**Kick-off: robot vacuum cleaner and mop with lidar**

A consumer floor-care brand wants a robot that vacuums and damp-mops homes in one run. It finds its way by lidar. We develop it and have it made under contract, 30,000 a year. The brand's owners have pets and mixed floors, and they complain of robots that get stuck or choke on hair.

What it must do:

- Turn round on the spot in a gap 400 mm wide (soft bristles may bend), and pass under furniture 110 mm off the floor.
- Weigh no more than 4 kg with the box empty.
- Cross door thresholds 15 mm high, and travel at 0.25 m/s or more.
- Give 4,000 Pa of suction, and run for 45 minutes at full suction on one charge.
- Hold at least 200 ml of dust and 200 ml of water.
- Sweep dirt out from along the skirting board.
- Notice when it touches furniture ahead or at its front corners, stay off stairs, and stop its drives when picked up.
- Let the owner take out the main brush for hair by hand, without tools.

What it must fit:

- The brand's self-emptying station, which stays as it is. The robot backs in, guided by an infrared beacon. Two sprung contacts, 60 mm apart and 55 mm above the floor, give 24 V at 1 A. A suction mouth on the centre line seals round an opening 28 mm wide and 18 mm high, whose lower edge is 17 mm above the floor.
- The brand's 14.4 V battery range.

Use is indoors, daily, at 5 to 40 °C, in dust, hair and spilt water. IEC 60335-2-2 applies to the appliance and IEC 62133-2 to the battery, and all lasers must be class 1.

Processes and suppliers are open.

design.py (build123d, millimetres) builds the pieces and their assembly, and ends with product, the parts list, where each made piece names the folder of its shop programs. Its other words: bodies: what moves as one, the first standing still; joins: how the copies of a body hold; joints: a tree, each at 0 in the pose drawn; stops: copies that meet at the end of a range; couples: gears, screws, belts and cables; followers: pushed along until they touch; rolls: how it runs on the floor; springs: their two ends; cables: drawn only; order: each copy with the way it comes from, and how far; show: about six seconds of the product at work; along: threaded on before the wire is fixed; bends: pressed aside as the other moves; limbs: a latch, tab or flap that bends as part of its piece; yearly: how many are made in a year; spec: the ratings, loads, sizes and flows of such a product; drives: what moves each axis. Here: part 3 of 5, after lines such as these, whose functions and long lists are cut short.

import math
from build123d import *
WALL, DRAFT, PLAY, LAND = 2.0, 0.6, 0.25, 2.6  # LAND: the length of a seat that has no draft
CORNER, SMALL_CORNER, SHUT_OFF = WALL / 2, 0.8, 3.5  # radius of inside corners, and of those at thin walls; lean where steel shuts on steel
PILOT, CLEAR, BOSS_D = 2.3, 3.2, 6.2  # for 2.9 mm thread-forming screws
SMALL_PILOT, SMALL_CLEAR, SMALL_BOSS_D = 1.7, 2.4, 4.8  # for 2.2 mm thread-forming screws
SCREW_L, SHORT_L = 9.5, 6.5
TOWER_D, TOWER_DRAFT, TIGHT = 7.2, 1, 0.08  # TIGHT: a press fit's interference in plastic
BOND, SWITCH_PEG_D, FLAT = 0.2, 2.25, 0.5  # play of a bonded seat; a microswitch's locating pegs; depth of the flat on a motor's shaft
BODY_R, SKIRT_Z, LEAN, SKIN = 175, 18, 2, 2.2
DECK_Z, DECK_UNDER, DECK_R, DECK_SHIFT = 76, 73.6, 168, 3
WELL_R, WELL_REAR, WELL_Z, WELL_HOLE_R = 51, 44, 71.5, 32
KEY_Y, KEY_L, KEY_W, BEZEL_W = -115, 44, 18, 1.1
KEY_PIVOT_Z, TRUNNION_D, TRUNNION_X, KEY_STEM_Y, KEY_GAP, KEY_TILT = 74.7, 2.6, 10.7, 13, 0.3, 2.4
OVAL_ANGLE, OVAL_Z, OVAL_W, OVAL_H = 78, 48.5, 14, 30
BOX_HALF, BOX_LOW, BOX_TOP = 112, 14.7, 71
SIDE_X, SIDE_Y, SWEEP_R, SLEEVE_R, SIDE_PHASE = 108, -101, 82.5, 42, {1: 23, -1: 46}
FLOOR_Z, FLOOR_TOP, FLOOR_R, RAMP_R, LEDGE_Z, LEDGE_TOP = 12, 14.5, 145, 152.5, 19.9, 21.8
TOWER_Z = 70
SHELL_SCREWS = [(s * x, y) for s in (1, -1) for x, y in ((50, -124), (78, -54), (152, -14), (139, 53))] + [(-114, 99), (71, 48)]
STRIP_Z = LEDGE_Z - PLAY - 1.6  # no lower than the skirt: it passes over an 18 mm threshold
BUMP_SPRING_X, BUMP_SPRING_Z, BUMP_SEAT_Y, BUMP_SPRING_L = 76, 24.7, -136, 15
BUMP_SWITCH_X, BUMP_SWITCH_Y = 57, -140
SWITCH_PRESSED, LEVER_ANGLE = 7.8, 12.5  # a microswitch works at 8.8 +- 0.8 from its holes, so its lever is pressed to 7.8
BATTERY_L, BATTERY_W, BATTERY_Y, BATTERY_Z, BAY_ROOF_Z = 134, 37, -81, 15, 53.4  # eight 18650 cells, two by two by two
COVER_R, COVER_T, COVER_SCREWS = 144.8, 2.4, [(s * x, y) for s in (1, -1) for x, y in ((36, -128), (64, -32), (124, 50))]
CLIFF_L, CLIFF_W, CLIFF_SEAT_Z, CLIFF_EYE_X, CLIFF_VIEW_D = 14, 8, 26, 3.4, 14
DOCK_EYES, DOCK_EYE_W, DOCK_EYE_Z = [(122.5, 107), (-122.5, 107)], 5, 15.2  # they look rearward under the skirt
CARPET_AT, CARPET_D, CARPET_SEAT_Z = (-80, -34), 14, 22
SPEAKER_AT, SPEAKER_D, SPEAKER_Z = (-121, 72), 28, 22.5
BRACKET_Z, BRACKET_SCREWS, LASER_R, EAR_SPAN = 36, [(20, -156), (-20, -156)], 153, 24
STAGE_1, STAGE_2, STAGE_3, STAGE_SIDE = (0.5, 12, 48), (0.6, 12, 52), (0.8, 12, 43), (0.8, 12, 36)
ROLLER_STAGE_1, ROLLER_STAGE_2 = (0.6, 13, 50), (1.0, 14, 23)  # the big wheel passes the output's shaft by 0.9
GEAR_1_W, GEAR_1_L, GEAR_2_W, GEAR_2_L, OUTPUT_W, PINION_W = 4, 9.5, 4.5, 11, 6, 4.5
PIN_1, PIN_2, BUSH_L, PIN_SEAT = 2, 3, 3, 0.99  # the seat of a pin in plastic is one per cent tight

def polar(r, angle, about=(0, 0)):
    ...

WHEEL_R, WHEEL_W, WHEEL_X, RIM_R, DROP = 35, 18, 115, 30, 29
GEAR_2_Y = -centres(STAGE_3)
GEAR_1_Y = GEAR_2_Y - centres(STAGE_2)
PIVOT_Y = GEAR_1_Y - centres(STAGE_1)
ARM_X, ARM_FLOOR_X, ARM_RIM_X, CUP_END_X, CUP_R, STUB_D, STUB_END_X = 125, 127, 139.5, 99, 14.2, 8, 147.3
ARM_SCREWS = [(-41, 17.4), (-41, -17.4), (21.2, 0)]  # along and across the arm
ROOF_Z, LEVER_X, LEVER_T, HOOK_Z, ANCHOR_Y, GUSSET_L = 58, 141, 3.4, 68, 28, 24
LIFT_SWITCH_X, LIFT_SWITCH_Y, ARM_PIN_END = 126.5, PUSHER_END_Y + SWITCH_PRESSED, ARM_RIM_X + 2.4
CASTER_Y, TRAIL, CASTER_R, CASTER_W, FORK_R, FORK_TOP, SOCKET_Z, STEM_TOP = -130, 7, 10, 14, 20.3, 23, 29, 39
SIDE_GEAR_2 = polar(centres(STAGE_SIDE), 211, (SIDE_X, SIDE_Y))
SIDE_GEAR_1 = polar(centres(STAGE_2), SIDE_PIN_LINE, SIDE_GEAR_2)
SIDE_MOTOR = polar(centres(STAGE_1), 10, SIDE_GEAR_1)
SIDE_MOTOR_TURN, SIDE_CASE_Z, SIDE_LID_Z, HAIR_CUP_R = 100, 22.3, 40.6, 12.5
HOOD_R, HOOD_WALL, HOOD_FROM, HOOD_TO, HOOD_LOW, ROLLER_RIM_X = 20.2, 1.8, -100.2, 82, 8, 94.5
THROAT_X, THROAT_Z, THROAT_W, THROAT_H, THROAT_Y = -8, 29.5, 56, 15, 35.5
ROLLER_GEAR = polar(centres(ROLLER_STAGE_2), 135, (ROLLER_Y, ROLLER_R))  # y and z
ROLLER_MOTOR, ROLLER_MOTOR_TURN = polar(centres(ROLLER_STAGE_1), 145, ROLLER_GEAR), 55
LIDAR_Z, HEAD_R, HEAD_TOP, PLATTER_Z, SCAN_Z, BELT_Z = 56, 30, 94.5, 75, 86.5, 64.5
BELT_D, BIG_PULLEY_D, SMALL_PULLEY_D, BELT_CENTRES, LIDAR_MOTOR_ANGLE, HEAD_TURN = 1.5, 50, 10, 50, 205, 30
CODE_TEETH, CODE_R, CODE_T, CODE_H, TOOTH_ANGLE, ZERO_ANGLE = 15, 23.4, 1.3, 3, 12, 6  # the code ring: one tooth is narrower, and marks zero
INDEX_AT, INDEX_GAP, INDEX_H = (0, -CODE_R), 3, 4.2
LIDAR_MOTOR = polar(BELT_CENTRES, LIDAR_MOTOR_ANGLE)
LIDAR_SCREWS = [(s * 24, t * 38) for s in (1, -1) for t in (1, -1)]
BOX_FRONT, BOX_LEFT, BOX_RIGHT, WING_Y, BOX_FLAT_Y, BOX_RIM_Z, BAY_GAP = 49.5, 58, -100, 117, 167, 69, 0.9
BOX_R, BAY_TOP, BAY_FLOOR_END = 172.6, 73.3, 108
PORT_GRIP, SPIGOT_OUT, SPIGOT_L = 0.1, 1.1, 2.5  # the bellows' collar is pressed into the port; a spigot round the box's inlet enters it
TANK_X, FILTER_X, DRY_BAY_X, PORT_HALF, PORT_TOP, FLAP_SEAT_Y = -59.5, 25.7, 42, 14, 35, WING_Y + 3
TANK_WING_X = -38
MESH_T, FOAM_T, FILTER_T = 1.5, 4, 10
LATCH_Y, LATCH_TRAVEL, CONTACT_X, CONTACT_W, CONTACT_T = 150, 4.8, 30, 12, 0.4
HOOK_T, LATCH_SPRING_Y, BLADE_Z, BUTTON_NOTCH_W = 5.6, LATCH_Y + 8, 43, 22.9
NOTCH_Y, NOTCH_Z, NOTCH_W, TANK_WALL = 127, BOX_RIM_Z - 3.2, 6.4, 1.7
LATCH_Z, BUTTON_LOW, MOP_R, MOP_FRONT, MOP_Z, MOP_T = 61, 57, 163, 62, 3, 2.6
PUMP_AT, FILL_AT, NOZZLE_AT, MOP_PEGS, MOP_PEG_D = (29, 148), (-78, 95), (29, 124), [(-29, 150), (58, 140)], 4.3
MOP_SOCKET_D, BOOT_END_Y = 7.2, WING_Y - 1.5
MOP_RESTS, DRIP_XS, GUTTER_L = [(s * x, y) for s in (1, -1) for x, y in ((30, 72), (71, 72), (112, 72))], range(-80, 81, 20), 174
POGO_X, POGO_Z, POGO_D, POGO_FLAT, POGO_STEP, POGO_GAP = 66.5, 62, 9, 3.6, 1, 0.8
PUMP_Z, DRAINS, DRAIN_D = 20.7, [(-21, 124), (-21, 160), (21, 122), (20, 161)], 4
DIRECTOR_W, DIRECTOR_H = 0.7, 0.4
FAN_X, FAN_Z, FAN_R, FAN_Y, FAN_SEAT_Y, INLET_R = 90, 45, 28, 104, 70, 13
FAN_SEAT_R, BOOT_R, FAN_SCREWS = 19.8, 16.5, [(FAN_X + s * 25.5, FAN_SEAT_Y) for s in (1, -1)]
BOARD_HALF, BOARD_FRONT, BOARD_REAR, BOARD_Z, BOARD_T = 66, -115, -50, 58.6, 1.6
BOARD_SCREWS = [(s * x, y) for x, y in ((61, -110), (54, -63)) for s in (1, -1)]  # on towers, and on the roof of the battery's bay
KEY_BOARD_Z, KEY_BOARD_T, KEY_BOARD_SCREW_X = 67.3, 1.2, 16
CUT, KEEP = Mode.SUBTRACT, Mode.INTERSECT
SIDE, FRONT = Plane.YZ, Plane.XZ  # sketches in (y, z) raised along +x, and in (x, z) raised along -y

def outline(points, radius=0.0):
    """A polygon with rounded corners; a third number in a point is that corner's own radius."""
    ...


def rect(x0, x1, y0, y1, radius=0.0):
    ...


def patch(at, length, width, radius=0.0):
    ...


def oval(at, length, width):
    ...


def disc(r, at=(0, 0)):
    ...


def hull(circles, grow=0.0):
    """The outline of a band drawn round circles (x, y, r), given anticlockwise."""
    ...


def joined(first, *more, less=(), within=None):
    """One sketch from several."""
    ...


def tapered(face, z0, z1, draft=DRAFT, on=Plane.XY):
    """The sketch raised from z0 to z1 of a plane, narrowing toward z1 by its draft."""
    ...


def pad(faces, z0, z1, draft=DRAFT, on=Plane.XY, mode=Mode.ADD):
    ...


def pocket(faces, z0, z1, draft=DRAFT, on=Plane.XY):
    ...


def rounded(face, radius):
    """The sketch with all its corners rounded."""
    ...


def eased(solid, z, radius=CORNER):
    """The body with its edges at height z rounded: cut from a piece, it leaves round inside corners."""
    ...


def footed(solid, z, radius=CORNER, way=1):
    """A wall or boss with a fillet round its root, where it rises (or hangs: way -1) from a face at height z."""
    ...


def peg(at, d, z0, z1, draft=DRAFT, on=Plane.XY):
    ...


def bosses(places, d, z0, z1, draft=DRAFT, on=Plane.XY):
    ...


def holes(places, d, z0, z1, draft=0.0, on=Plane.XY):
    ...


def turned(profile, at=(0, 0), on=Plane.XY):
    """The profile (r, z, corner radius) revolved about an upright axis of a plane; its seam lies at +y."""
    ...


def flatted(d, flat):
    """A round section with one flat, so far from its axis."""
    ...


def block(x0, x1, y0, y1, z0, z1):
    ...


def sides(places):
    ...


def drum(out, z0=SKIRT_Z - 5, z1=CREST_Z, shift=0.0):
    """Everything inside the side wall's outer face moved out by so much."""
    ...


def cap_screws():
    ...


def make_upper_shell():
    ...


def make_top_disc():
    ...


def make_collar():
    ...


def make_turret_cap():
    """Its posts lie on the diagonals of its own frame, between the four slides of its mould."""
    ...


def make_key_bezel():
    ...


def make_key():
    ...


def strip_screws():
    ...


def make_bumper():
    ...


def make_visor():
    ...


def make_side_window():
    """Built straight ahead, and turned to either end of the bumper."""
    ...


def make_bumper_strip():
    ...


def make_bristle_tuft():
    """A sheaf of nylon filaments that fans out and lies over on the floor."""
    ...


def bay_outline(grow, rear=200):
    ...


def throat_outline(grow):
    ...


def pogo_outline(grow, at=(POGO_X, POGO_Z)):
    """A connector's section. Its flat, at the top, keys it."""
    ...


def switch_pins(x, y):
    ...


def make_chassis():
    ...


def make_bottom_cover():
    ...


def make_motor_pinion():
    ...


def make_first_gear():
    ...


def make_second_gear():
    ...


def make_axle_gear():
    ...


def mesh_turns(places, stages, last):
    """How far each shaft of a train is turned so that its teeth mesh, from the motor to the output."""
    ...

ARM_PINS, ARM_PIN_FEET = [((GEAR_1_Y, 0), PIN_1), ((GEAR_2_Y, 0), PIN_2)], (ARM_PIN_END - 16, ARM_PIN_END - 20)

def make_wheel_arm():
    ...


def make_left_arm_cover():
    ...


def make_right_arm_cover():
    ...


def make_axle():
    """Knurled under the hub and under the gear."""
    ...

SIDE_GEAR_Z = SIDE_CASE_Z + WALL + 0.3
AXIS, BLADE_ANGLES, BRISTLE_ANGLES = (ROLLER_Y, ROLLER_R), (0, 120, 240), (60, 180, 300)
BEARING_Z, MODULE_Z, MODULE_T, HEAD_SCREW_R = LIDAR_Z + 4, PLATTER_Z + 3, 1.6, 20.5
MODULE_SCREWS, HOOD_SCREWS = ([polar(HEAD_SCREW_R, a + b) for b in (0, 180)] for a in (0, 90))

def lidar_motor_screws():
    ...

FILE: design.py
def make_lidar_base():
    top = LIDAR_Z + WALL
    with BuildPart() as base:
        pad([disc(29), hull([(0, 0, 20), (*LIDAR_MOTOR, 13)])] + [hull([(0, 0, 12), (*at, 4)]) for at in LIDAR_SCREWS], LIDAR_Z, top, 0)
        add(turned([(7.9, top), (11.6, top), (11.5, BEARING_Z), (10 - BOND / 4, BEARING_Z), (10 - BOND / 4, BEARING_Z + LAND), (9.88, BEARING_Z + 6.5), (9.6, BEARING_Z + 7), (7.9, BEARING_Z + 7)]))  # 6804 bearing
        holes([(0, 0)], 16.2, LIDAR_Z, BEARING_Z + 7, DRAFT)
        holes([LIDAR_MOTOR], 6.1, LIDAR_Z, top)
        holes(lidar_motor_screws(), 2.2, LIDAR_Z, top)
        holes(LIDAR_SCREWS, CLEAR, LIDAR_Z, top)
        pocket(patch(INDEX_AT, 2.6 + BOND, 3.6 + BOND), LIDAR_Z, top, 0)  # locates the index sensor, and passes its lead
    return base.part


def belt_groove(d):
    return Solid.make_torus(d / 2, BELT_D / 2 + 0.02, Plane((0, 0, BELT_Z)))


def code_tooth(k):
    start, span = 360 * k / CODE_TEETH, TOOTH_ANGLE if k else ZERO_ANGLE
    return joined(disc(CODE_R + CODE_T / 2), less=[disc(CODE_R - CODE_T / 2)], within=outline([(0, 0), polar(HEAD_R, start), polar(HEAD_R, start + span)]))


def make_lidar_rotor():
    under, rim = PLATTER_Z - WALL, BIG_PULLEY_D / 2
    with BuildPart() as rotor:
        add(turned([(3, under), (14.5, under, CORNER), (14.6, BEARING_Z + 7), (16 + BOND / 4, BEARING_Z + 7), (16 + BOND / 4, BEARING_Z + 7 - LAND), (16.12, BEARING_Z + 0.4), (16.4, BEARING_Z), (17.8, BEARING_Z), (18, under, CORNER),
                    (rim - 2.5, under, CORNER), (rim - 2.3, BELT_Z - WALL), (rim + 0.8, BELT_Z - WALL), (rim + 0.8, BELT_Z - 1.1), (rim, BELT_Z - 0.7), (rim, BELT_Z + 0.7),
                    (rim + 0.8, BELT_Z + 1.1), (rim + 0.8, BELT_Z + WALL), (rim - 0.4, BELT_Z + 3, CORNER), (rim - 0.4, under - 0.2, CORNER), (HEAD_R + 0.1, under), (HEAD_R, PLATTER_Z),
                    (HEAD_R - 1.8, PLATTER_Z), (HEAD_R - 1.8, PLATTER_Z + 2.2), (HEAD_R - 2.1, PLATTER_Z + 2.6), (HEAD_R - 3.1, PLATTER_Z + 2.6), (HEAD_R - 3.2, PLATTER_Z, CORNER), (3, PLATTER_Z)]))
        add(belt_groove(BIG_PULLEY_D), mode=CUT)
        pad([code_tooth(k) for k in range(CODE_TEETH)], BELT_Z - WALL, BELT_Z - WALL - CODE_H, 1)
        bosses(MODULE_SCREWS + HOOD_SCREWS, 4.2, PLATTER_Z, MODULE_Z)
        holes(MODULE_SCREWS + HOOD_SCREWS, SMALL_PILOT, MODULE_Z, under, DRAFT)
    return rotor.part


def lens_windows():
    return [tapered(patch((x, SCAN_Z), wide, 8.5, 2), HEAD_R + 30, 10, 0.5, FRONT) for x, wide in ((-10, 11), (11, 14))]


def hood_room():
    with BuildPart() as room:
        add(turned([(0, PLATTER_Z), (HEAD_R - 1.35, PLATTER_Z), (HEAD_R - 1.7, HEAD_TOP - 1.6, 0.8), (0, HEAD_TOP - 1.6)]))
        holes(HOOD_SCREWS, 7.5, HEAD_TOP, MODULE_Z, DRAFT)  # leaves the screw wells
    return room.part


def make_lidar_hood():
    with BuildPart() as hood:
        bosses([(0, 0)], 2 * HEAD_R, PLATTER_Z, HEAD_TOP)
        fillet(hood.edges().group_by(Axis.Z)[-1], 2)
        add([hood_room(), *lens_windows()], mode=CUT)
        holes(HOOD_SCREWS, 4.9, HEAD_TOP, MODULE_Z + MODULE_T, DRAFT)
        holes(HOOD_SCREWS, SMALL_CLEAR, MODULE_Z, MODULE_Z + MODULE_T)
    return hood.part


def make_lidar_pulley():
    r = SMALL_PULLEY_D / 2
    with BuildPart() as pulley:
        half = [(r, 0.7), (r + 0.9, 1.1), (r + 0.9, WALL), (0, WALL)]
        add(turned([(x, BELT_Z + z) for x, z in half] + [(x, BELT_Z - z) for x, z in half[::-1]]))
        add(belt_groove(SMALL_PULLEY_D), mode=CUT)
        pocket(flatted(1.96, 1 - FLAT), BELT_Z - WALL, BELT_Z + WALL, 0)
    return pulley.part


# ======== Fan seats and exhaust. The rubber rings lie along z, which points to the rear.
NOZZLE = (121, 86, 102, 51, 71)  # the fan's outlet: its end in x, and its outside from y to y and z to z


def make_fan_boot():
    with BuildPart() as boot:
        add(turned([(13.75, FAN_Y + 1), (BOOT_R, FAN_Y + 1), (BOOT_R, WING_Y - 6), (BOOT_R + 2.5, WING_Y - 6), (BOOT_R + 2.5, WING_Y - 3.2), (BOOT_R, WING_Y - 3.2),
                    (BOOT_R, BOOT_END_Y), (INLET_R, BOOT_END_Y), (INLET_R, WING_Y - 4), (13.75, WING_Y - 4)]))
    return boot.part


def make_fan_seal():
    """Closed-cell foam on the boot's end; the box squeezes it by a third."""
    with BuildPart() as ring:
        bosses([(0, 0)], 2 * BOOT_R - 0.4, 0, 2.5, 0)
        holes([(0, 0)], 2 * INLET_R, 0, 2.5)
    return ring.part


def make_fan_ring():
    with BuildPart() as ring:
        add(turned([(16.6, FAN_SEAT_Y - 5), (FAN_SEAT_R + 0.3, FAN_SEAT_Y - 5, 0.8), (FAN_SEAT_R + 0.3, FAN_SEAT_Y + 5, 0.8), (16.6, FAN_SEAT_Y + 5)]))
    return ring.part


def make_fan_strap():
    with BuildPart() as strap:
        bosses([(FAN_X, FAN_Z)], 2 * (FAN_SEAT_R + WALL), -FAN_SEAT_Y - 5, -FAN_SEAT_Y + 5, 0, FRONT)
        add(block(0, 200, 0, 200, FAN_Z, FAN_Z + WALL).intersect(tapered(oval((FAN_X, FAN_SEAT_Y), 70, 20), FAN_Z, FAN_Z + WALL, 0)))
        pad(patch((FAN_X, FAN_SEAT_Y), FAN_SCREWS[0][0] - FAN_SCREWS[1][0] + 6.6, 8, 3), FAN_Z, BAY_TOP, mode=KEEP)
        holes([(FAN_X, FAN_Z)], 2 * FAN_SEAT_R, -FAN_SEAT_Y - 5, -FAN_SEAT_Y + 5, on=FRONT)
        holes(FAN_SCREWS, CLEAR, FAN_Z, FAN_Z + WALL)
    return strap.part


def duct_body(grow, start):
    """A funnel from the fan's outlet to the vent slots."""
    x, y0, y1, z0, z1 = NOZZLE
    knee, inner, outer = x - 0.6 * grow, 2.6 - grow, 2 + grow  # radii of the bends
    with BuildPart() as funnel:
        pad(outline([(start, y0 - grow), (knee, y0 - grow, inner), (160, 60 - 1.2 * grow, outer), (200, 59.5 - grow), (200, 112.5 + grow), (knee + 4, 111.2 + grow, outer),
                     (knee, y1 + grow, inner), (start, y1 + grow)]), 0, 90, 0)
        pad(outline([(start, z0 - grow), (knee, z0 - grow, inner), (knee + 8, 27.5 - grow, outer), (200, 26.4 - grow), (200, z1 + 1.1 + grow), (knee, z1 + grow, inner), (start, z1 + grow)]),
            0, -200, 0, FRONT, KEEP)
        fillet([edge for edge in funnel.edges() if abs((edge @ 0).X - (edge @ 1).X) > 1e-3], CORNER + grow)
    return funnel.part


def make_exhaust_duct():
    with BuildPart() as duct:
        add(duct_body(1.6, FAN_X + FAN_R + 0.2))
        add(duct_body(-TIGHT / 2, NOZZLE[0] - 4), mode=CUT)
        add(drum(-SKIN - 0.4), mode=KEEP)
    return duct.part


# ======== Dust and water box. Only its rear wall is seen.
BOX_FLOOR = BOX_LOW + WALL


def box_outline(inset=0.0, rear=BOX_FLAT_Y):
    return joined(bay_outline(-inset, rear - inset), within=disc(BOX_R - inset))


def box_plans(grow=0.0):
    """Water tank; dust chamber with the clean-air way to the fan; drained bay for pump, latch and contacts."""
    web, wall = 0.7 - grow, TANK_WALL - grow
    tank = outline([(-200, 0), (TANK_X - wall, 0), (TANK_X - wall, WING_Y + wall), (TANK_WING_X - web, WING_Y + wall), (TANK_WING_X - web, 200), (-200, 200)])
    air = outline([(TANK_X + web, 0), (200, 0), (200, 200), (DRY_BAY_X + web, 200), (DRY_BAY_X + web, WING_Y - web), (TANK_X + web, WING_Y - web)])
    dry = rect(TANK_WING_X + web, DRY_BAY_X - web, WING_Y + web, 200)
    return [rounded(joined(box_outline(WALL - grow, rear), within=room), WALL) for room, rear in ((tank, BOX_FLAT_Y), (air, BODY_R), (dry, BOX_FLAT_Y))]


def box_rooms():
    """The emptying tunnel parts the floor of the dry bay in two."""
    tank, air, dry = box_plans()
    halves = [rounded(joined(box_outline(WALL), within=rect(x0, x1, WING_Y + 0.7, 200)), WALL) for x0, x1 in ((TANK_WING_X + 0.7, -PORT_HALF - 1.5), (PORT_HALF + 1.5, DRY_BAY_X - 0.7))]
    return [eased(tapered(plan, BOX_RIM_Z, z), z) for plan, z in ((tank, BOX_FLOOR), (air, BOX_FLOOR), (dry, PORT_TOP + WALL), *((half, BOX_FLOOR) for half in halves))]


def box_front_ports():
    return [tapered(throat_outline(-0.5), -BOX_FRONT - 3, 0, 0, FRONT), peg((FAN_X, FAN_Z), 2 * INLET_R, -WING_Y - 3, 0, 0, FRONT),
            tapered(pogo_outline(0.05), -WING_Y - 3, 0, 0, FRONT), tapered(pogo_outline(1.05), -WING_Y - POGO_STEP, 0, 0, FRONT)]


def emptying_bore():
    """The tunnel steps in at the flap's seat, so that one slide from the rear forms it."""
    return [tapered(rect(-PORT_HALF - 0.3 + inset, PORT_HALF + 0.3 - inset, BOX_FLOOR + 0.2 + inset, PORT_TOP + 0.3 - inset, 2), start, end, DRAFT, FRONT)
            for inset, start, end in ((0, -BOX_FLAT_Y - 25, -FLAP_SEAT_Y), (1.9, -FLAP_SEAT_Y - 1, -WING_Y + 2))]


def mop_sockets():
    return [peg(at, MOP_SOCKET_D, BOX_LOW, BOX_LOW + 6) for at in MOP_PEGS]


def make_box_tub():
    stack, roof = MESH_T + FOAM_T + FILTER_T, PORT_TOP + WALL
    with BuildPart() as tub:
        pad(box_outline(), BOX_RIM_Z, BOX_LOW)
        add(box_rooms(), mode=CUT)
        pad([rect(x - 1.1, x + 1.1, y0, y1) for x in (FILTER_X - 1.1, FILTER_X + stack + 1.1) for y0, y1 in ((BOX_FRONT + 1.2, BOX_FRONT + 5.5), (WING_Y - 4.5, WING_Y + 0.2))],
            BOX_FLOOR, BOX_RIM_Z - 3.2, 0.5)  # filter guides
        fillet([edge for edge in tub.edges(Select.NEW) if edge.length > 40 and edge.center().X < FILTER_X - 1.1], CORNER)
        add(turned([(4.5, BOX_FLOOR - 1), (11, BOX_FLOOR - 1), (11, BOX_FLOOR), (9.7, BOX_FLOOR, CORNER), (9.6, PUMP_Z + 2.6), (8 + BOND / 2, PUMP_Z + 2.6), (8 + BOND / 2, PUMP_Z),
                    (6.6, PUMP_Z), (6.5, BOX_FLOOR, CORNER), (4.5, BOX_FLOOR)], PUMP_AT))  # holds the pump off the floor
        holes([PUMP_AT, *DRAINS], DRAIN_D, BOX_LOW, BOX_FLOOR)  # rinsing water runs out of the pump's bay
        bosses([NOZZLE_AT], 3, BOX_FLOOR, BOX_FLOOR + 6)
        holes([NOZZLE_AT], 1.1, BOX_LOW, BOX_FLOOR + 6)
        add([footed(peg(at, MOP_SOCKET_D + 3.6, BOX_FLOOR, BOX_LOW + 7.6), BOX_FLOOR) for at in MOP_PEGS])
        bosses([(0, LATCH_SPRING_Y)], 4.2, roof, roof + 5, 2)  # the latch's spring
        pad([patch((0, LATCH_Y + s * 2.05), 10, 1.6) for s in (1, -1)], roof, BLADE_Z + 4, 0.5)  # and its lower guide
        pad(throat_outline(SPIGOT_OUT), -BOX_FRONT - 1, -BOX_FRONT + SPIGOT_L, SHUT_OFF, FRONT)  # keeps the bellows' collar from being sucked in
        add([*box_front_ports(), *emptying_bore(), *mop_sockets()], mode=CUT)
        pocket(patch((0, BOX_FLAT_Y - 1), BUTTON_NOTCH_W, 6), BOX_RIM_Z, BUTTON_LOW - LATCH_TRAVEL)
        pocket([patch((s * CONTACT_X, BOX_FLAT_Y - 1), CONTACT_W + 0.2, 6) for s in (1, -1)], BOX_RIM_Z, BOX_RIM_Z - 2 * CONTACT_T, 0)
        pocket([patch((x, NOTCH_Y), 4, NOTCH_W) for x in (TANK_WING_X, DRY_BAY_X)], BOX_RIM_Z, BOX_RIM_Z - NOTCH_W)  # for the grommets
    return tub.part


def lid_outline(grow):
    return rect(TANK_X - grow, DRY_BAY_X + grow, BOX_FRONT - 10 * grow, WING_Y + grow)

def make_box_top():
    with BuildPart() as top:
        pad(joined(box_outline(), less=[lid_outline(0.1)]), BOX_RIM_Z, BOX_TOP, 0)
        pad([box_plans(-0.15)[0], joined(box_plans(-0.15)[1], within=rect(POGO_X + POGO_D, 200, 0, 200))],
            BOX_RIM_Z, BOX_RIM_Z - 1.2, 0)  # tongues that locate it for the weld, and keep the flash out of the tank
        add([eased(tapered(plan, BOX_RIM_Z - WALL, BOX_RIM_Z, 0), BOX_RIM_Z, SMALL_CORNER) for plan in box_plans(-1.35)[:2]], mode=CUT)
        pad(box_plans(0.4 + DIRECTOR_W)[0].cut(box_plans(0.4)[0]).face(), BOX_RIM_Z, BOX_RIM_Z - DIRECTOR_H, 30)  # energy director all round the tank: it melts into the rim
        pocket(patch((TANK_WING_X, NOTCH_Y), 6, NOTCH_W + 0.8), BOX_RIM_Z, BOX_RIM_Z - WALL, 0)  # here the tube's grommet seals
        add(footed(tapered(patch((0, LATCH_Y), 17.6, HOOK_T + 3.6), BOX_RIM_Z, LATCH_Z + WALL), BOX_RIM_Z, way=-1))  # the latch's guide
        add(footed(peg(FILL_AT, 25, BOX_RIM_Z, BOX_RIM_Z - 1.2, 0), BOX_RIM_Z, way=-1))
        pocket(patch((0, LATCH_Y), 14.5, HOOK_T + 0.4), LATCH_Z + WALL, BOX_TOP)
        holes([FILL_AT], 21, BOX_TOP, BOX_TOP - 1.2)
        pocket(oval((FILL_AT[0], FILL_AT[1] + 11), 8, 8.5), BOX_TOP, BOX_TOP - 1, 0)  # for a fingernail
        holes([FILL_AT], 14, BOX_TOP, BOX_RIM_Z - WALL)
    return top.part


def chamber_corners(grow):
    """The dust chamber at its rim: three walls with round corners, and the frame of the mesh filter."""
    x0, x1, y0, y1, r = TANK_X + 0.7 - grow, FILTER_X + grow, BOX_FRONT + WALL - grow, WING_Y - 0.7 + grow, max(WALL + grow, CORNER)
    return [(x0, y0, r), (x1, y0, CORNER), (x1, y1, CORNER), (x0, y1, r)]


def chamber_mouth(grow):
    return outline(chamber_corners(grow))


LID_GRIP, SEAL_GAP, SEAL_SQUEEZE = (-17, 84), 2.1, 0.9


def finger_wells():
    return [eased(tapered(patch((LID_GRIP[0], LID_GRIP[1] + s * 7), 22, 12, 3), BOX_TOP, BOX_TOP - 8, 2), BOX_TOP - 8) for s in (1, -1)]


def make_dust_lid():
    with BuildPart() as lid:
        pad(lid_outline(0), BOX_RIM_Z, BOX_TOP, 0)
        pad(chamber_mouth(-SEAL_GAP), BOX_RIM_Z, BOX_RIM_Z - 3, 0)
        pocket(chamber_mouth(-SEAL_GAP - 1.4), BOX_RIM_Z - 3, BOX_RIM_Z, 0)
        pad(patch(LID_GRIP, 25.5, 29.5, 4.5), BOX_RIM_Z, BOX_TOP - 9.8, 2)
        rim = lid.faces().filter_by_position(Axis.Z, BOX_RIM_Z - 0.01, BOX_RIM_Z + 0.01).sort_by(SortBy.AREA)
        fillet([*rim[0].inner_wires()[0].edges(), *rim[1].edges()], SMALL_CORNER)
        add(finger_wells(), mode=CUT)
    return lid.part


def make_lid_seal():
    """Closed-cell foam round the lid's lip. It seals the chamber, and holds the lid with about 18 N."""
    with BuildPart() as ring:
        pad(chamber_mouth(SEAL_SQUEEZE), 0, 2.5, 0)
        pocket(chamber_mouth(-SEAL_GAP), 0, 2.5, 0)
    return ring.part


LEAD_HOLES = [(s * 0.9, t * 0.9) for s in (1, -1) for t in (1, -1)]


def grommet(places, d):
    """A soft block that the notch and the welded top squeeze round what passes through it."""
    with BuildPart() as plug:
        pad(patch((0, 0), NOTCH_W + 0.6, NOTCH_W + 0.6), -2, 2, 0)
        holes(places, d, -2, 2)
    return plug.part


def make_tube_grommet():
    return grommet([(0, 0)], 4)


def make_lead_grommet():
    return grommet(LEAD_HOLES, 1)


def make_fill_plug():
    with BuildPart() as plug:
        add(turned([(0, BOX_TOP), (10, BOX_TOP), (10, BOX_TOP - 1.2), (7.35, BOX_TOP - 1.2), (7.35, BOX_RIM_Z - 2.4), (6.3, BOX_RIM_Z - 3.4), (5, BOX_RIM_Z - 3.4),
                    (5, BOX_RIM_Z), (0, BOX_RIM_Z)]))
        holes([(0, 0)], 0.6, BOX_TOP, BOX_RIM_Z)  # lets air in as the pump draws
    return plug.part


def make_latch():
    hook = DECK_Z - 0.4
    with BuildPart() as latch:
        pad(rect(-11, 11, LATCH_Y - HOOK_T / 2 - 0.4, BOX_FLAT_Y + 3.5, 1), LATCH_Z, LATCH_Z + WALL, 0)
        pad(patch((0, LATCH_Y), 14, HOOK_T), LATCH_Z + WALL, hook)
        pad(patch((0, LATCH_Y), 10, 2.3), LATCH_Z, BLADE_Z, 0.5)  # runs in the lower guide
        pocket(outline([(LATCH_Y - 3, BOX_TOP - 0.2), (LATCH_Y + 2.1, hook + 0.3), (LATCH_Y - 3, hook + 0.3)]), -8, 8, 0, SIDE)  # lead-in, from below the shell's edge
        for z in (BOX_RIM_Z - 0.5, BUTTON_LOW):
            pad(rect(-11, 11, BOX_FLAT_Y - WALL, BOX_FLAT_Y), LATCH_Z, z)  # button
        bosses([(0, LATCH_SPRING_Y)], 4.2, LATCH_Z, LATCH_Z - 5, 2)
    return latch.part


def filter_panel():
    """The section of the box at its filter guides, in (y, z)."""
    lean = (BOX_RIM_Z - BOX_FLOOR) * math.tan(math.radians(DRAFT))
    y0, y1 = BOX_FRONT + WALL + 0.05, WING_Y - 0.75
    return [(y0 + lean, BOX_FLOOR, CORNER), (y1 - lean, BOX_FLOOR, CORNER), (y1, BOX_RIM_Z), (y0, BOX_RIM_Z)]


def make_foam_filter():
    with BuildPart() as foam:
        pad(outline(filter_panel()), 0, FOAM_T, 0)
    return foam.part


FLAPS, FLAP_ROOT = {"inlet": (THROAT_W + 5, THROAT_H + 8), "emptying": (2 * PORT_HALF - 1.5, 18.2)}, 4  # wide and high, and how far down they begin to bend


def flap(wide, high):
    """A rubber leaf that is bonded along its top edge, and hangs over its port."""
    with BuildPart() as leaf:
        pad(rect(-wide / 2, wide / 2, -high, 0, 2), 0, 1, 0)
    return leaf.part


def make_inlet_flap():
    return flap(*FLAPS["inlet"])


def make_emptying_flap():
    """A stiff leaf on a thin neck. Its foot is bonded to the tunnel's roof, behind the seat."""
    wide, high = FLAPS["emptying"]
    with BuildPart() as leaf:
        pad(rect(-wide / 2, wide / 2, -high, -FLAP_ROOT, 2), -0.5, 1.5, 0)
        pad(rect(-wide / 2, wide / 2, -FLAP_ROOT - 3, -2.4), 0.7, 1.5, 0)  # neck
        pad(rect(-12, 12, -2.6, -1.6), -6.5, 1.5, 0)  # foot
    return leaf.part


CONTACT_LEGS, CONTACT_GAP, CONTACT_HOLE = (24, 12), 2.3, 2


def make_charging_contact():
    """Folded over the box's rear wall. The long leg lies on z = 0, and faces out."""
    t, (outer, inner) = CONTACT_T, CONTACT_LEGS
    back = CONTACT_GAP + 2 * t
    with BuildPart() as contact:
        pad(outline([(-outer, 0), (0, 0, 2 * t), (0, back, 2 * t), (-inner, back), (-inner, back - t), (-t, back - t, t), (-t, t, t), (-outer, t)]), -CONTACT_W / 2, CONTACT_W / 2, 0, SIDE)
        holes([(0, -inner + 3)], CONTACT_HOLE, back, back - t)  # for the soldered lead
    return contact.part


def mop_outline(grow):
    return joined(disc(MOP_R + grow), within=rect(-138 - grow, 138 + grow, MOP_FRONT - grow, 200))


def mop_posts():
    return [peg(at, 5, MOP_Z, BOX_LOW - WALL) for at in MOP_PEGS]


def make_mop_bush():
    """Socket and peg squeeze it by a sixth; the two hold the plate with about 50 N."""
    with BuildPart() as bush:
        bosses([(0, 0)], MOP_SOCKET_D + 0.2, 0, 6)
        holes([(0, 0)], MOP_PEG_D - 0.3, 0, 6)
    return bush.part


def make_mop_plate():
    top, drips = MOP_Z + MOP_T, [(x, NOZZLE_AT[1]) for x in DRIP_XS]
    with BuildPart() as plate:
        pad(mop_outline(0), MOP_Z, top, 0)
        pad(mop_outline(-7).cut(mop_outline(-8.4)).face(), top, top + 3, 0)
        pad([patch((x, 108), 1.4, 77) for x in (-60, 0, 45)], top, top + 3, 0)
        bosses(MOP_PEGS, MOP_SOCKET_D + 1.4, top, BOX_LOW)
        bosses(MOP_PEGS, MOP_PEG_D, BOX_LOW, BOX_LOW + 4.7, 0)
        bosses(MOP_PEGS, MOP_PEG_D, BOX_LOW + 4.7, BOX_LOW + 5.5, 30)
        toe, high = MOP_FRONT - 1.6, FLOOR_Z - COVER_T - 0.1
        pad([rect(x - 1, x + 1, toe - 5.8, y + 4) for x, y in MOP_RESTS], top, high, 1)  # the bottom cover bears on these, and presses the front edge down
        pad(outline([(toe, MOP_Z), (toe, top), (toe - 9.3, high), (toe - 14, high), (toe - 14, high - 0.6)]), -138, 138, 0, SIDE)  # ramp for thresholds, ahead of the cloth
        pocket([rect(x - 2, x + 2, toe - 0.2, MOP_FRONT + 5.6) for x, _ in MOP_RESTS], MOP_Z, top + 1.4, SHUT_OFF)  # the cloth's hem passes under the ribs that carry the ramp
        pad(oval((0, NOZZLE_AT[1]), GUTTER_L, 10), top, top + 3, 0)  # gutter under the nozzle
        pocket(oval((0, NOZZLE_AT[1]), GUTTER_L - 2.8, 7.2), top + 3, top, 0)
        bosses(drips, 4, top, top + 1.2, 0)  # weirs: the gutter fills from end to end before any hole runs
        holes(drips, 1.6, MOP_Z, top + 1.2)
        add(mop_posts(), mode=CUT)
    return plate.part


# ======== Boards
# Sockets of the main board: reference, pins, the edge that its mouth faces, and its place along that edge
SOCKETS = {"battery": ("J1", 3, "left", -88), "left wheel": ("J2", 8, "left", -68), "right wheel": ("J3", 8, "right", -68), "roller": ("J4", 2, "rear", 9),
           "fan": ("J5", 6, "rear", 50), "left brush": ("J6", 2, "left", -102), "right brush": ("J7", 2, "right", -102), "lidar": ("J8", 7, "rear", -3),
           "box": ("J9", 5, "rear", 35), "speaker": ("J10", 2, "rear", -50), "key": ("J11", 4, "front", 12), "left sensors": ("J12", 8, "front", 33),
           "right sensors": ("J13", 8, "front", -33), "lasers": ("J14", 9, "front", -8), "carpet": ("J15", 4, "rear", -34), "dock": ("J18", 6, "rear", -20.5)}
COMPUTER_AT, COMPUTER_ROWS, KEY_SOCKET_Y = (-24, -79), (9, -9), -10
VH_PITCH, VH_DEEP = 3.96, 13.4  # JST VH: its pins, and how far they stand behind its mouth


def socket_place(name):
    """The middle of a socket's mouth on the board's edge, and how far it is turned from facing the front."""
    _, _, edge, along = SOCKETS[name]
    return {"front": ((along, BOARD_FRONT), 0), "left": ((BOARD_HALF, along), 90), "rear": ((along, BOARD_REAR), 180), "right": ((-BOARD_HALF, along), 270)}[edge]


def make_main_board():
    with BuildPart() as board:
        pad(rect(-BOARD_HALF, BOARD_HALF, BOARD_FRONT, BOARD_REAR), 0, BOARD_T, 0)
        holes(BOARD_SCREWS, 2.7, 0, BOARD_T)
        holes([(BOARD_HALF - VH_DEEP, SOCKETS["battery"][3] + k * VH_PITCH) for k in (-1, 0, 1)], 1.7, 0, BOARD_T)
    return board.part


KEY_BOARD = (-21, 21, -19, 19)


def make_key_board():
    with BuildPart() as board:
        pad(rect(*KEY_BOARD), 0, KEY_BOARD_T, 0)
        holes(sides([(KEY_BOARD_SCREW_X, 0)]), 2.7, 0, KEY_BOARD_T)
    return board.part


# ======== Springs: wire, outside diameter, active coils, free length, fitted length
WHEEL_SPRING = (0.9, 7.5, 44, 52, ANCHOR_Y - PIVOT_Y - 3)
BUMPER_SPRING = (0.45, 5.5, 9, 18, BUMP_SPRING_L)
LATCH_SPRING = (0.5, 5.8, 12, 30, LATCH_Z - PORT_TOP - WALL)


def coil(spring):
    wire, d, _, _, long = spring
    with BuildPart() as tube:
        bosses([(0, 0)], d, 0, long, 0)
        holes([(0, 0)], d - 2 * wire, 0, long)
    return tube.part


def make_wheel_spring():
    return coil(WHEEL_SPRING)


def make_bumper_spring():
    return coil(BUMPER_SPRING)


def make_latch_spring():
    return coil(LATCH_SPRING)


# ======== Bought parts
# Motors: can diameter and length, boss diameter and height, shaft diameter and length, screw radius and thread, length of end cap and terminals
WHEEL_MOTOR, SIDE_MOTOR_SIZE = (24.4, 30.8, 6.4, 1.5, 2, 10, 8.5, 2, 2.5, 0), (24.4, 20, 6.4, 1.5, 2, 7, 8.5, 2, 2.5, 2.5)
ROLLER_MOTOR_SIZE, LIDAR_MOTOR_SIZE = (27.7, 37.8, 10, 2, 2.3, 12, 8, 2.5, 5.5, 5), (24.4, 12.3, 6, 1.2, 2, 10.5, 8.5, 2, 2.5, 2.5)
MOTOR_THREAD_L = 3.6


def pan_screw(d, long, head_d, head_h, point):
    with BuildPart() as screw:
        add(turned([(0, -long), (0.1 * d if point else 0.38 * d, -long), (d / 2, -long + (0.8 if point else 0.12) * d), (d / 2, 0), (head_d / 2, 0), (head_d / 2, 0.52 * head_h),
                    (0.32 * head_d, head_h), (0, head_h)]))
        pocket([patch((0, 0), 0.52 * head_d, 0.12 * head_d), patch((0, 0), 0.12 * head_d, 0.52 * head_d)], head_h, 0.4 * head_h, 0)
    return screw.part


def countersunk_screw(d, long, head_d):
    with BuildPart() as screw:
        add(turned([(0, -long), (0.1 * d, -long), (d / 2, -long + 0.8 * d), (d / 2, (d - head_d) / 2), (head_d / 2, 0), (0, 0)]))
        pocket([patch((0, 0), 0.5 * head_d, 0.12 * head_d), patch((0, 0), 0.12 * head_d, 0.5 * head_d)], 0, -0.7, 0)
    return screw.part


def make_dowel(d, long):
    with BuildPart() as dowel:
        bosses([(0, 0)], d, 0, long, 0)
        chamfer(dowel.edges().filter_by(GeomType.CIRCLE), 0.1 * d)
    return dowel.part


def make_ring(bore, d, long):
    with BuildPart() as ring:
        bosses([(0, 0)], d, 0, long, 0)
        holes([(0, 0)], bore, 0, long)
    return ring.part


def make_bearing(bore, d, wide):
    """Inner ring and outer ring."""
    split = bore + 0.32 * (d - bore)
    return make_ring(bore, split, wide), make_ring(split + 0.2, d, wide)


def make_motor(size, encoder=False):
    d, long, boss_d, boss_h, shaft_d, _, screw_r, thread, cap, tabs = size
    with BuildPart() as motor:
        bosses([(0, 0)], d, 0, -long + cap, 0)
        fillet(motor.edges().group_by(Axis.Z)[-1], 0.9)
        bosses([(0, 0)], d - 1, -long + cap, -long, 0)
        bosses([(0, 0)], boss_d, 0, boss_h, 0)
        if encoder:
            bosses([(0, 0)], d - 0.4, -long, -long - 1.2, 0)  # Hall board
            pad(patch((0, 9), 9, 3.6), -long - 1.2, -long - 5, 0)  # its socket
        else:
            bosses([(0, 0)], boss_d, -long, -long - tabs / 2, 0)
            pad([patch((s * 0.33 * d, 0), 0.4, d / 10) for s in (1, -1)], -long, -long - tabs, 0)
        holes([(0, 0)], shaft_d + 0.04, boss_h, -long - 2 if encoder else -boss_h - 1)
        holes([(s * screw_r, 0) for s in (1, -1)], thread, 0, -MOTOR_THREAD_L)
    return motor.part


def make_motor_shaft(size, shoulder, encoder=False):
    _, long, _, boss_h, d, out = size[:6]
    with BuildPart() as shaft:
        bosses([(0, 0)], d, -long - 2 if encoder else -boss_h - 0.9, out, 0)
        chamfer(shaft.edges().group_by(Axis.Z)[-1], 0.2)
        pocket(rect(d / 2 - FLAT, d, -d, d), out, shoulder, 0)
        if encoder:
            bosses([(0, 0)], 13, -long - 1.5, -long - 4.5, 0)  # magnet disc
    return shaft.part


def motor_threads(size):
    return [{"male": False, "d": size[7], "pitch": {2: 0.4, 2.5: 0.45}[size[7]], "from": [s * size[6], 0, 0], "to": [s * size[6], 0, -MOTOR_THREAD_L]} for s in (1, -1)]


def make_fan():
    """Scroll, inlet snout, outlet and the brushless motor with its driver."""
    x, y0, y1, z0, z1 = NOZZLE
    centre = [(FAN_X, FAN_Z)]
    with BuildPart() as fan:
        bosses(centre, 2 * FAN_R, -FAN_Y, -FAN_Y + 20, 0, FRONT)
        bosses(centre, 29, -FAN_Y, -WING_Y + 4, 0, FRONT)
        bosses(centre, 34, -FAN_Y + 20, -FAN_SEAT_Y + 10, 0, FRONT)
        pad(rect(y0, y1, z0, z1, CORNER), FAN_X, x, 0, SIDE)
        holes(centre, 2 * FAN_R - 3, -FAN_Y + 1.5, -FAN_Y + 18.5, on=FRONT)
        holes(centre, 2 * INLET_R, -FAN_Y + 2, -WING_Y, on=FRONT)
        holes(centre, 3.05, -FAN_Y + 2, -FAN_SEAT_Y + 4, on=FRONT)
        add(block(FAN_X, x, y0 + 1.2, y1 - 1.2, z0 + 1.2, z1 - 1.2), mode=CUT)
    return fan.part


def make_impeller():
    with BuildPart() as impeller:
        bosses([(0, 0)], 3, FAN_SEAT_Y - 3.8, FAN_Y - 12, 0)
        add(turned([(0, FAN_Y - 18), (FAN_R - 4, FAN_Y - 18), (FAN_R - 4, FAN_Y - 16.5), (5, FAN_Y - 15.5), (3, FAN_Y - 10), (0, FAN_Y - 10)]))
        with PolarLocations(0, 9):
            pad(outline([polar(10, 0), polar(17, 24), polar(FAN_R - 4, 42), polar(FAN_R - 4, 45), polar(17, 28.5), polar(10, 8)]), FAN_Y - 17, FAN_Y - 3, 0)
    return impeller.part


SWITCH_HINGE, SWITCH_T = (-8.6, 7.6), 6.4


def make_switch_case():
    with BuildPart() as case:
        pad(rect(-9.9, 9.9, -2.9, 7.3, 0.4), 0, SWITCH_T, 0)
        holes(switch_pins(0, 0), 2.35, 0, SWITCH_T)
        holes([SWITCH_HINGE], 1.3, 1.3, SWITCH_T - 1.3)
        pocket(rect(-3.95, -1.05, 4.5, 7.3), 2.15, SWITCH_T - 2.15, 0)  # the plunger's guide
        pad([rect(x - 0.25, x + 0.25, -9.3, -2.9) for x in (-8, 0.8, 8)], 1.6, SWITCH_T - 1.6, 0)  # terminals
    return case.part


def make_switch_lever():
    with BuildPart() as lever:
        with Locations(Location(SWITCH_HINGE, LEVER_ANGLE)):
            bosses([(0, 0)], 1.2, 1.4, SWITCH_T - 1.4, 0)
            pad(rect(0, 16, -0.15, 0.15), 1.4, SWITCH_T - 1.4, 0)
        bosses([(-2.5, SWITCH_T / 2)], 2, -6.3, -8.85, 0, FRONT)  # plunger
    return lever.part


def make_tact_switch():
    with BuildPart() as body:
        pad(patch((0, 0), 6, 6), 0, 3.5, 0)
        pad([patch((0, y), 9, 0.7) for y in (2.25, -2.25)], 0, 0.3, 0)
        holes([(0, 0)], 3.7, 3.5, 2.2)
    return body.part


def make_tact_button():
    with BuildPart() as button:
        bosses([(0, 0)], 3.5, 2.45, 4.3, 0)
    return button.part


def make_battery():
    r = BATTERY_W / 4
    with BuildPart() as pack:
        pad(patch((BATTERY_Y, BATTERY_Z + 2 * r), BATTERY_W, BATTERY_W, r), -BATTERY_L / 2, BATTERY_L / 2, 0, SIDE)
        pocket([disc(1.6, (BATTERY_Y + s * 2 * r, BATTERY_Z + 2 * r)) for s in (1, -1)], -BATTERY_L / 2, BATTERY_L / 2, 0, SIDE)  # the sleeve sinks between the cells
    return pack.part


def make_pack_plug():
    """Micro-Fit 3.0 panel socket with the pack's plug in it. Its flange lies on the niche's roof, and its ears catch below."""
    with BuildPart() as pair:
        pad(patch((0, 0), 5.3, 12.9), 5, -10, 0)
        pad(patch((0, 0), 5.3, 15), 0, 1.2, 0)
        pad(outline([(-6.95, -WALL - 0.05), (-6.4, -6), (6.4, -6), (6.95, -WALL - 0.05)]), -1.5, 1.5, 0, SIDE)
        pad(patch((0, 0), 4.4, 9.9), -10, -15, 0)
    return pair.part


def make_cliff_sensor():
    with BuildPart() as sensor:
        pad(patch((0, 0), CLIFF_L, CLIFF_W), 0, -6, 0)
        pad(patch((0, 0), CLIFF_L + 2, CLIFF_W + 2, 1), 0, 5, 0)
        holes(sides([(CLIFF_EYE_X, 0)]), 4.5, -6, -5)  # emitter and receiver
    return sensor.part


def make_wall_sensor():
    with BuildPart() as sensor:
        pad(patch((0, 0), CLIFF_W, CLIFF_L), 0, -3, 0)
        pad(patch((0, 0), CLIFF_W + 2, CLIFF_L + 2, 1), 0, 22, 0)
        holes([(0, 8.5), (0, 16.5)], 5, CLIFF_W / 2, CLIFF_W, on=SIDE)
    return sensor.part


def make_dock_receiver():
    with BuildPart() as receiver:
        pad(patch((0, 0), DOCK_EYE_W, DOCK_EYE_W), LEDGE_TOP, DOCK_EYE_Z - 2.4, 0)
        pad(patch((0, 0), DOCK_EYE_W + 1.6, DOCK_EYE_W + 1.6, 1), LEDGE_TOP, LEDGE_TOP + 2.6, 0)
        holes([(0, DOCK_EYE_Z)], 3.4, -DOCK_EYE_W / 2, -DOCK_EYE_W / 2 + 0.6, on=FRONT)  # lens
    return receiver.part


def make_carpet_sensor():
    with BuildPart() as sensor:
        bosses([(0, 0)], CARPET_D, 0, -9, 0)
        bosses([(0, 0)], CARPET_D + 3, 0, 3, 0)
    return sensor.part


def optical_unit(lens_d):
    with BuildPart() as unit:
        pad(patch((0, 0), 16, 14, 1.5), 0, 14, 0)
        pad(oval((0, 0), EAR_SPAN + 5.4, 5.4), 0, WALL, 0)
        bosses([(0, 8)], lens_d, 7, 9.5, 0, FRONT)
        holes(sides([(EAR_SPAN / 2, 0)]), SMALL_CLEAR, 0, WALL)
    return unit.part


def make_ranging_module():
    with BuildPart() as module:
        pad(rect(-24, 24, -11, 11, 6), 0, MODULE_T, 0)
        pad(rect(-16.5, 17.5, -14, 9, 2), MODULE_T, 13.5, 0)
        bosses([(-10, SCAN_Z - MODULE_Z)], 6.5, 14, 22.5, 0, FRONT)  # laser
        bosses([(11, SCAN_Z - MODULE_Z)], 8, 14, 22.5, 0, FRONT)  # lens
        holes(MODULE_SCREWS, SMALL_CLEAR, 0, MODULE_T)
    return module.part


def make_index_sensor():
    """A fork whose beam the code ring's teeth cut."""
    with BuildPart() as sensor:
        pad(patch((0, 0), 2.6, INDEX_GAP + 2.6), 0, INDEX_H, 0)
        pad(patch((0, 0), 2.6, 3.6), 0, -WALL, 0)
        pocket(patch((0, 0), 4, INDEX_GAP), INDEX_H, 0.9, 0)
    return sensor.part


def make_lidar_board():
    """Drives the fixed coil, reads the data link, and passes on the wires of motor and index sensor. It is stuck under the lidar's base."""
    with BuildPart() as board:
        pad(rect(-22, 22, 9, 28, 1), 0, -1.2, 0)
        pad(patch((0, 18.5), 30, 13, 1), -1.2, -3.4, 0)  # shield
    return board.part


def make_belt():
    with BuildPart() as belt:
        path = hull([(0, 0, BIG_PULLEY_D / 2), (BELT_CENTRES, 0, SMALL_PULLEY_D / 2)]).outer_wire()
        sweep(Plane(path @ 0, z_dir=path % 0) * disc(BELT_D / 2), path)
    return belt.part


def make_speaker():
    """Its rim lies on z = 0, and the sound goes to +z."""
    r = SPEAKER_D / 2
    with BuildPart() as speaker:
        add(turned([(0, -5), (6.75, -5, 0.5), (6.75, -3.1), (11.4, -3.1), (r - 2.3, -1.1), (r, -1.1), (r, 0), (r - 2, 0), (r - 2, -0.5), (5, -1.8), (0, -0.7)]))
    return speaker.part


def make_pump():
    with BuildPart() as pump:
        bosses([(0, 0)], 16, 0, 22, 0)
        pad(patch((0, 0), 15, 15, 3), 22, 37, 0)
        bosses([(0, 26), (0, 33)], 3, 7, 12, 0, FRONT)  # outlet and inlet
    return pump.part


def make_pogo(pins):
    """One half of the box's connector. Its face lies on z = 0, and the pins' push seats its flange in the wall."""
    with BuildPart() as half:
        pad(pogo_outline(1, (0, 0)), 0, -POGO_STEP, 0)
        pad(pogo_outline(0, (0, 0)), -POGO_STEP, -4.5, 0)
        if pins:
            bosses([(0, 0)] + [polar(2.6, a) for a in range(45, 360, 90)], 1, 0, pins, 0)
    return half.part


def make_filter():
    (y0, z0, _), (y1, _, _), (_, z1), _ = filter_panel()
    with BuildPart() as cartridge:
        pad(outline(filter_panel()), 0, FILTER_T, 0)
        pocket(rect(y0 + 3, y1 - 3, z0 + 3, z1 - 3), 0, FILTER_T, 0)
        folds = [(y0 + 2.6 + k * (y1 - y0 - 5.2) / 24, 1 + (FILTER_T - 2.8) * (k % 2)) for k in range(25)]
        pad(outline(folds + [(y, x + 0.9) for y, x in folds[::-1]]), -z0 - 2, -z1 + 2, 0, FRONT)  # pleats
    return cartridge.part


def make_mesh():
    (y0, z0, _), (y1, _, _), (_, z1), _ = filter_panel()
    third = (y1 - y0 - 3) / 3
    with BuildPart() as mesh:
        pad(outline(filter_panel()), 0, MESH_T, 0)
        pocket([rect(y0 + 3 + k * third, y0 + (k + 1) * third, z0 + 3, z1 - 3) for k in range(3)], 0, MESH_T - 0.3, 0)
    return mesh.part


def make_mop_cloth():
    """Its elastic hem is drawn over the plate's edge. The floor squeezes its 4.5 mm of pile to the 3 mm under the plate, with about 5 N."""
    with BuildPart() as cloth:
        pad(mop_outline(1.2), 0, MOP_Z + MOP_T + 1.2, 0)
        pocket(mop_outline(0), MOP_Z, MOP_Z + MOP_T, 0)
        pocket(mop_outline(-5), MOP_Z + MOP_T, MOP_Z + MOP_T + 1.2, 0)
    return cloth.part


def make_socket(pins):
    """JST PH side-entry socket with its keyed plug in it. The mouth lies on y = 0, and faces -y."""
    with BuildPart() as socket:
        pad(rect(-pins - 0.95, pins + 0.95, 0, 7.6), 0, 4.8, 0)
        pad(rect(-pins + 0.1, pins - 0.1, -2, 0), 0.3, 4.5, 0)
        pocket(rect(-1, 1, 0, 3), 4.8, 4.2, 0)  # key
    return socket.part


def make_power_socket():
    """JST VH side-entry socket with its latching plug on it. The plug's back lies on y = -2, and faces -y."""
    with BuildPart() as socket:
        pad(rect(-5.9, 5.9, 0, VH_DEEP + 2), 0, 5, 0)
        pad(rect(-5.9, 5.9, -2, 8.6), 0.2, 7.8, 0)
        pad(rect(-2.5, 2.5, 0, 11), 5, 9.4, 0)  # latch and key
    return socket.part


def make_computer():
    """The computing board on its two pin rows."""
    with BuildPart() as computer:
        pad([patch((0, y), 10.6, 3) for y in COMPUTER_ROWS], 0, 4.5, 0)
        pad(patch((0, 0), 38, 28, 1), 4.5, 5.7, 0)
        pad(patch((-3, 0), 24, 22, 1), 5.7, 8, 0)  # shield
    return computer.part


# ======== Where the pieces go. Of a pair, the first copy is the left one.
HANDS, OVER = (1, -1), Rot(180, 0, 0)
FORWARD, REARWARD, LEFTWARD = Rot(90, 0, 0), Rot(-90, 0, 0), SIDE.location
WHEEL_TRAIN, WHEEL_STAGES = [(PIVOT_Y, 0), (GEAR_1_Y, 0), (GEAR_2_Y, 0), (0, 0)], (STAGE_1, STAGE_2, STAGE_3)
SIDE_TRAIN, SIDE_STAGES = [SIDE_MOTOR, SIDE_GEAR_1, SIDE_GEAR_2, (SIDE_X, SIDE_Y)], (STAGE_1, STAGE_2, STAGE_SIDE)
ROLLER_TRAIN, ROLLER_STAGES = [ROLLER_MOTOR, ROLLER_GEAR, AXIS], (ROLLER_STAGE_1, ROLLER_STAGE_2)
WHEEL_PINION_X, SIDE_PINION_TOP, ROLLER_PINION_X = ARM_FLOOR_X + 2.5, SIDE_LID_Z - 0.2, ROLLER_RIM_X - 4.8
BOARD_TOP, KEY_BOARD_TOP = BOARD_Z + BOARD_T, KEY_BOARD_Z + KEY_BOARD_T
BOX_LEAN, INLET_TOP = math.tan(math.radians(DRAFT)), THROAT_Z + THROAT_H / 2 + 5
EMPTYING_TOP = PORT_TOP + 0.3 - (BOX_FLAT_Y + 25 - FLAP_SEAT_Y) * BOX_LEAN + 1.6  # the flap's foot lies 1.6 lower, against the tunnel's roof
FLAP_PLACES = {"inlet": Pos(THROAT_X, BOX_FRONT + WALL + 1 + (BOX_RIM_Z - INLET_TOP) * BOX_LEAN, INLET_TOP) * Rot(90 + DRAFT, 0, 0),
               "emptying": Pos(0, FLAP_SEAT_Y + 1.5, EMPTYING_TOP) * FORWARD}
HEAD, CASTER, FAN_AXIS = Rot(0, 0, HEAD_TURN), Pos(0, CASTER_Y), Pos(FAN_X, 0, FAN_Z) * REARWARD


def arm_frame(side):
    return Plane((0, 0, WHEEL_R), x_dir=(0, 1, 0), z_dir=(side, 0, 0)).location


def on_shaft(train, stages, k, z, last=0):
    """Shaft k of a gear train at height z, turned so that its teeth mesh."""
    return Pos(*train[k], z) * Rot(0, 0, mesh_turns(train, stages, last)[k])


def wheel_shafts(k, z):
    return [arm_frame(s) * on_shaft(WHEEL_TRAIN, WHEEL_STAGES, k, z) for s in HANDS]


def side_shafts(k, z):
    return [on_shaft([(s * x, y) for x, y in SIDE_TRAIN], SIDE_STAGES, k, z, SIDE_PHASE[s]) for s in HANDS]


def roller_shaft(k, x):
    return LEFTWARD * on_shaft(ROLLER_TRAIN, ROLLER_STAGES, k, x)


def switch_places():
    """The two bumper switches, then the two lift switches."""
    return [Pos(BUMP_SWITCH_X, BUMP_SWITCH_Y, LEDGE_TOP) * Rot(0, 0, 180), Pos(-BUMP_SWITCH_X, BUMP_SWITCH_Y, LEDGE_TOP + SWITCH_T) * OVER,
            Pos(LIFT_SWITCH_X, LIFT_SWITCH_Y, ROOF_Z + SWITCH_T) * OVER, Pos(-LIFT_SWITCH_X, LIFT_SWITCH_Y, ROOF_Z) * Rot(0, 0, 180)]


def socket_places(pins):
    return [Pos(*socket_place(name)[0], BOARD_TOP) * Rot(0, 0, socket_place(name)[1]) for name in SOCKETS if SOCKETS[name][1] == pins]


SIDE_MOTOR_PLACES = [Pos(s * SIDE_MOTOR[0], SIDE_MOTOR[1], SIDE_LID_Z + WALL) * Rot(0, 0, s * SIDE_MOTOR_TURN) * OVER for s in HANDS]
ROLLER_MOTOR_PLACE = LEFTWARD * Pos(*ROLLER_MOTOR, HOOD_TO) * Rot(0, 0, ROLLER_MOTOR_TURN)
LIDAR_MOTOR_PLACE = Pos(*LIDAR_MOTOR, LIDAR_Z) * Rot(0, 0, LIDAR_MOTOR_ANGLE + 90)
KEY_SOCKET = Pos(KEY_BOARD[1], KEY_Y + KEY_SOCKET_Y, KEY_BOARD_TOP) * Rot(0, 0, 90)

if __name__ == "__main__":
    screw, small_screw = pan_screw(2.9, SCREW_L, 5.5, 2.4, True), pan_screw(2.2, SCREW_L, 4.2, 1.8, True)
    short_screw, long_screw = pan_screw(2.2, SHORT_L, 4.2, 1.8, True), pan_screw(2.2, 19, 4.2, 1.8, True)
    m2_screw, m2_5_screw = pan_screw(2, 4, 4, 1.6, False), pan_screw(2.5, 5, 5, 2.1, False)
    wheel_bearing, drive_bearing, idle_bearing, lidar_bearing = make_bearing(6, 13, 5), make_bearing(10, 19, 5), make_bearing(3, 7, 3), make_bearing(20, 32, 7)
    motor_pinion, first_gear, second_gear, tuft = make_motor_pinion(), make_first_gear(), make_second_gear(), make_bristle_tuft()
    wheel_motors = [arm_frame(s) * Pos(PIVOT_Y, 0, ARM_X) * Rot(0, 0, 90) for s in HANDS]
    keys = [Pos(0, KEY_Y + s * KEY_STEM_Y, KEY_BOARD_TOP) for s in HANDS]
    assembly = Compound(children=[
        make_chassis(),  # Chassis-1
        make_bottom_cover(),  # Bottom cover-1
        *[Pos(*at, BATTERY_Z - WALL) * OVER * screw for at in COVER_SCREWS],  # Cover screw
        make_upper_shell(),  # Upper shell-1
        *[Pos(*at, TOWER_Z + WALL) * screw for at in SHELL_SCREWS],  # Shell screw
        make_top_disc(),  # Top disc-1
        make_collar(),  # Collar-1
        Rot(0, 0, 45) * make_turret_cap(),  # Turret cap-1
        *[Pos(*at, WELL_Z + WALL) * screw for at in cap_screws()],  # Cap screw
        Pos(0, KEY_Y) * make_key_bezel(),  # Key bezel-1
        Pos(0, KEY_Y) * make_key(),  # Key-1
        Pos(0, KEY_Y, KEY_BOARD_Z) * make_key_board(),  # Key board-1
        *[place * make_tact_switch() for place in keys],  # Key switch
        *[place * make_tact_button() for place in keys],  # Key switch button
        KEY_SOCKET * make_socket(4),  # Key socket-1
        *[Pos(s * KEY_BOARD_SCREW_X, KEY_Y, KEY_BOARD_Z) * OVER * short_screw for s in HANDS],  # Key board screw
        make_bumper(),  # Bumper-1
        make_visor(),  # Visor-1
        *[Rot(0, 0, s * OVAL_ANGLE) * make_side_window() for s in HANDS],  # Side window
        make_bumper_strip(),  # Bumper strip-1
        *[Pos(*at, STRIP_Z) * OVER * countersunk_screw(2.2, SHORT_L, 3.8) for at in strip_screws()],  # Strip screw
        *[Pos(s * BUMP_SPRING_X, BUMP_SEAT_Y, BUMP_SPRING_Z) * FORWARD * make_bumper_spring() for s in HANDS],  # Bumper spring
        *[place * make_switch_case() for place in switch_places()],  # Microswitch
        *[place * make_switch_lever() for place in switch_places()],  # Switch lever
        *[arm_frame(s) * make_wheel_arm() for s in HANDS],  # Wheel arm
        arm_frame(1) * make_left_arm_cover(),  # Left arm cover-1
        arm_frame(-1) * make_right_arm_cover(),  # Right arm cover-1
        *[arm_frame(s) * Pos(*at, ARM_RIM_X + WALL) * small_screw for s in HANDS for at in ARM_SCREWS],  # Arm screw

        *[place * make_motor(WHEEL_MOTOR, True) for place in wheel_motors],  # Wheel motor
        *[place * make_motor_shaft(WHEEL_MOTOR, WHEEL_PINION_X - ARM_X, True) for place in wheel_shafts(0, ARM_X)],  # Wheel motor shaft
        *[place * Pos(s * WHEEL_MOTOR[6], 0, WALL) * m2_screw for place in wheel_motors for s in HANDS],  # Wheel motor screw
        *[place * motor_pinion for place in wheel_shafts(0, WHEEL_PINION_X) + side_shafts(0, SIDE_PINION_TOP - PINION_W)],  # Motor pinion
        *[place * first_gear for place in wheel_shafts(1, ARM_FLOOR_X + 2.7) + [p * OVER for p in side_shafts(1, SIDE_LID_Z - 0.5)]],  # First gear
        *[place * OVER * second_gear for place in wheel_shafts(2, ARM_RIM_X - 0.6) + side_shafts(2, SIDE_GEAR_Z + GEAR_2_L)],  # Second gear
        *[place * make_axle_gear() for place in wheel_shafts(3, ARM_FLOOR_X + 1)],  # Axle gear
        *[place * make_dowel(PIN_1, 16) for place in wheel_shafts(1, ARM_PIN_FEET[0])],  # First wheel pin
        *[place * make_dowel(PIN_2, 20) for place in wheel_shafts(2, ARM_PIN_FEET[1])],  # Second wheel pin
        *[arm_frame(s) * make_axle() for s in HANDS],  # Axle
        *[place * wheel_bearing[0] for place in wheel_shafts(3, ARM_FLOOR_X - 5)],  # Wheel bearing inner
        *[place * wheel_bearing[1] for place in wheel_shafts(3, ARM_FLOOR_X - 5)],  # Wheel bearing outer
        *[place * make_ring(4, 8, BUSH_L) for place in wheel_shafts(3, ARM_RIM_X) + [roller_shaft(2, ROLLER_RIM_X)]],  # Axle bush
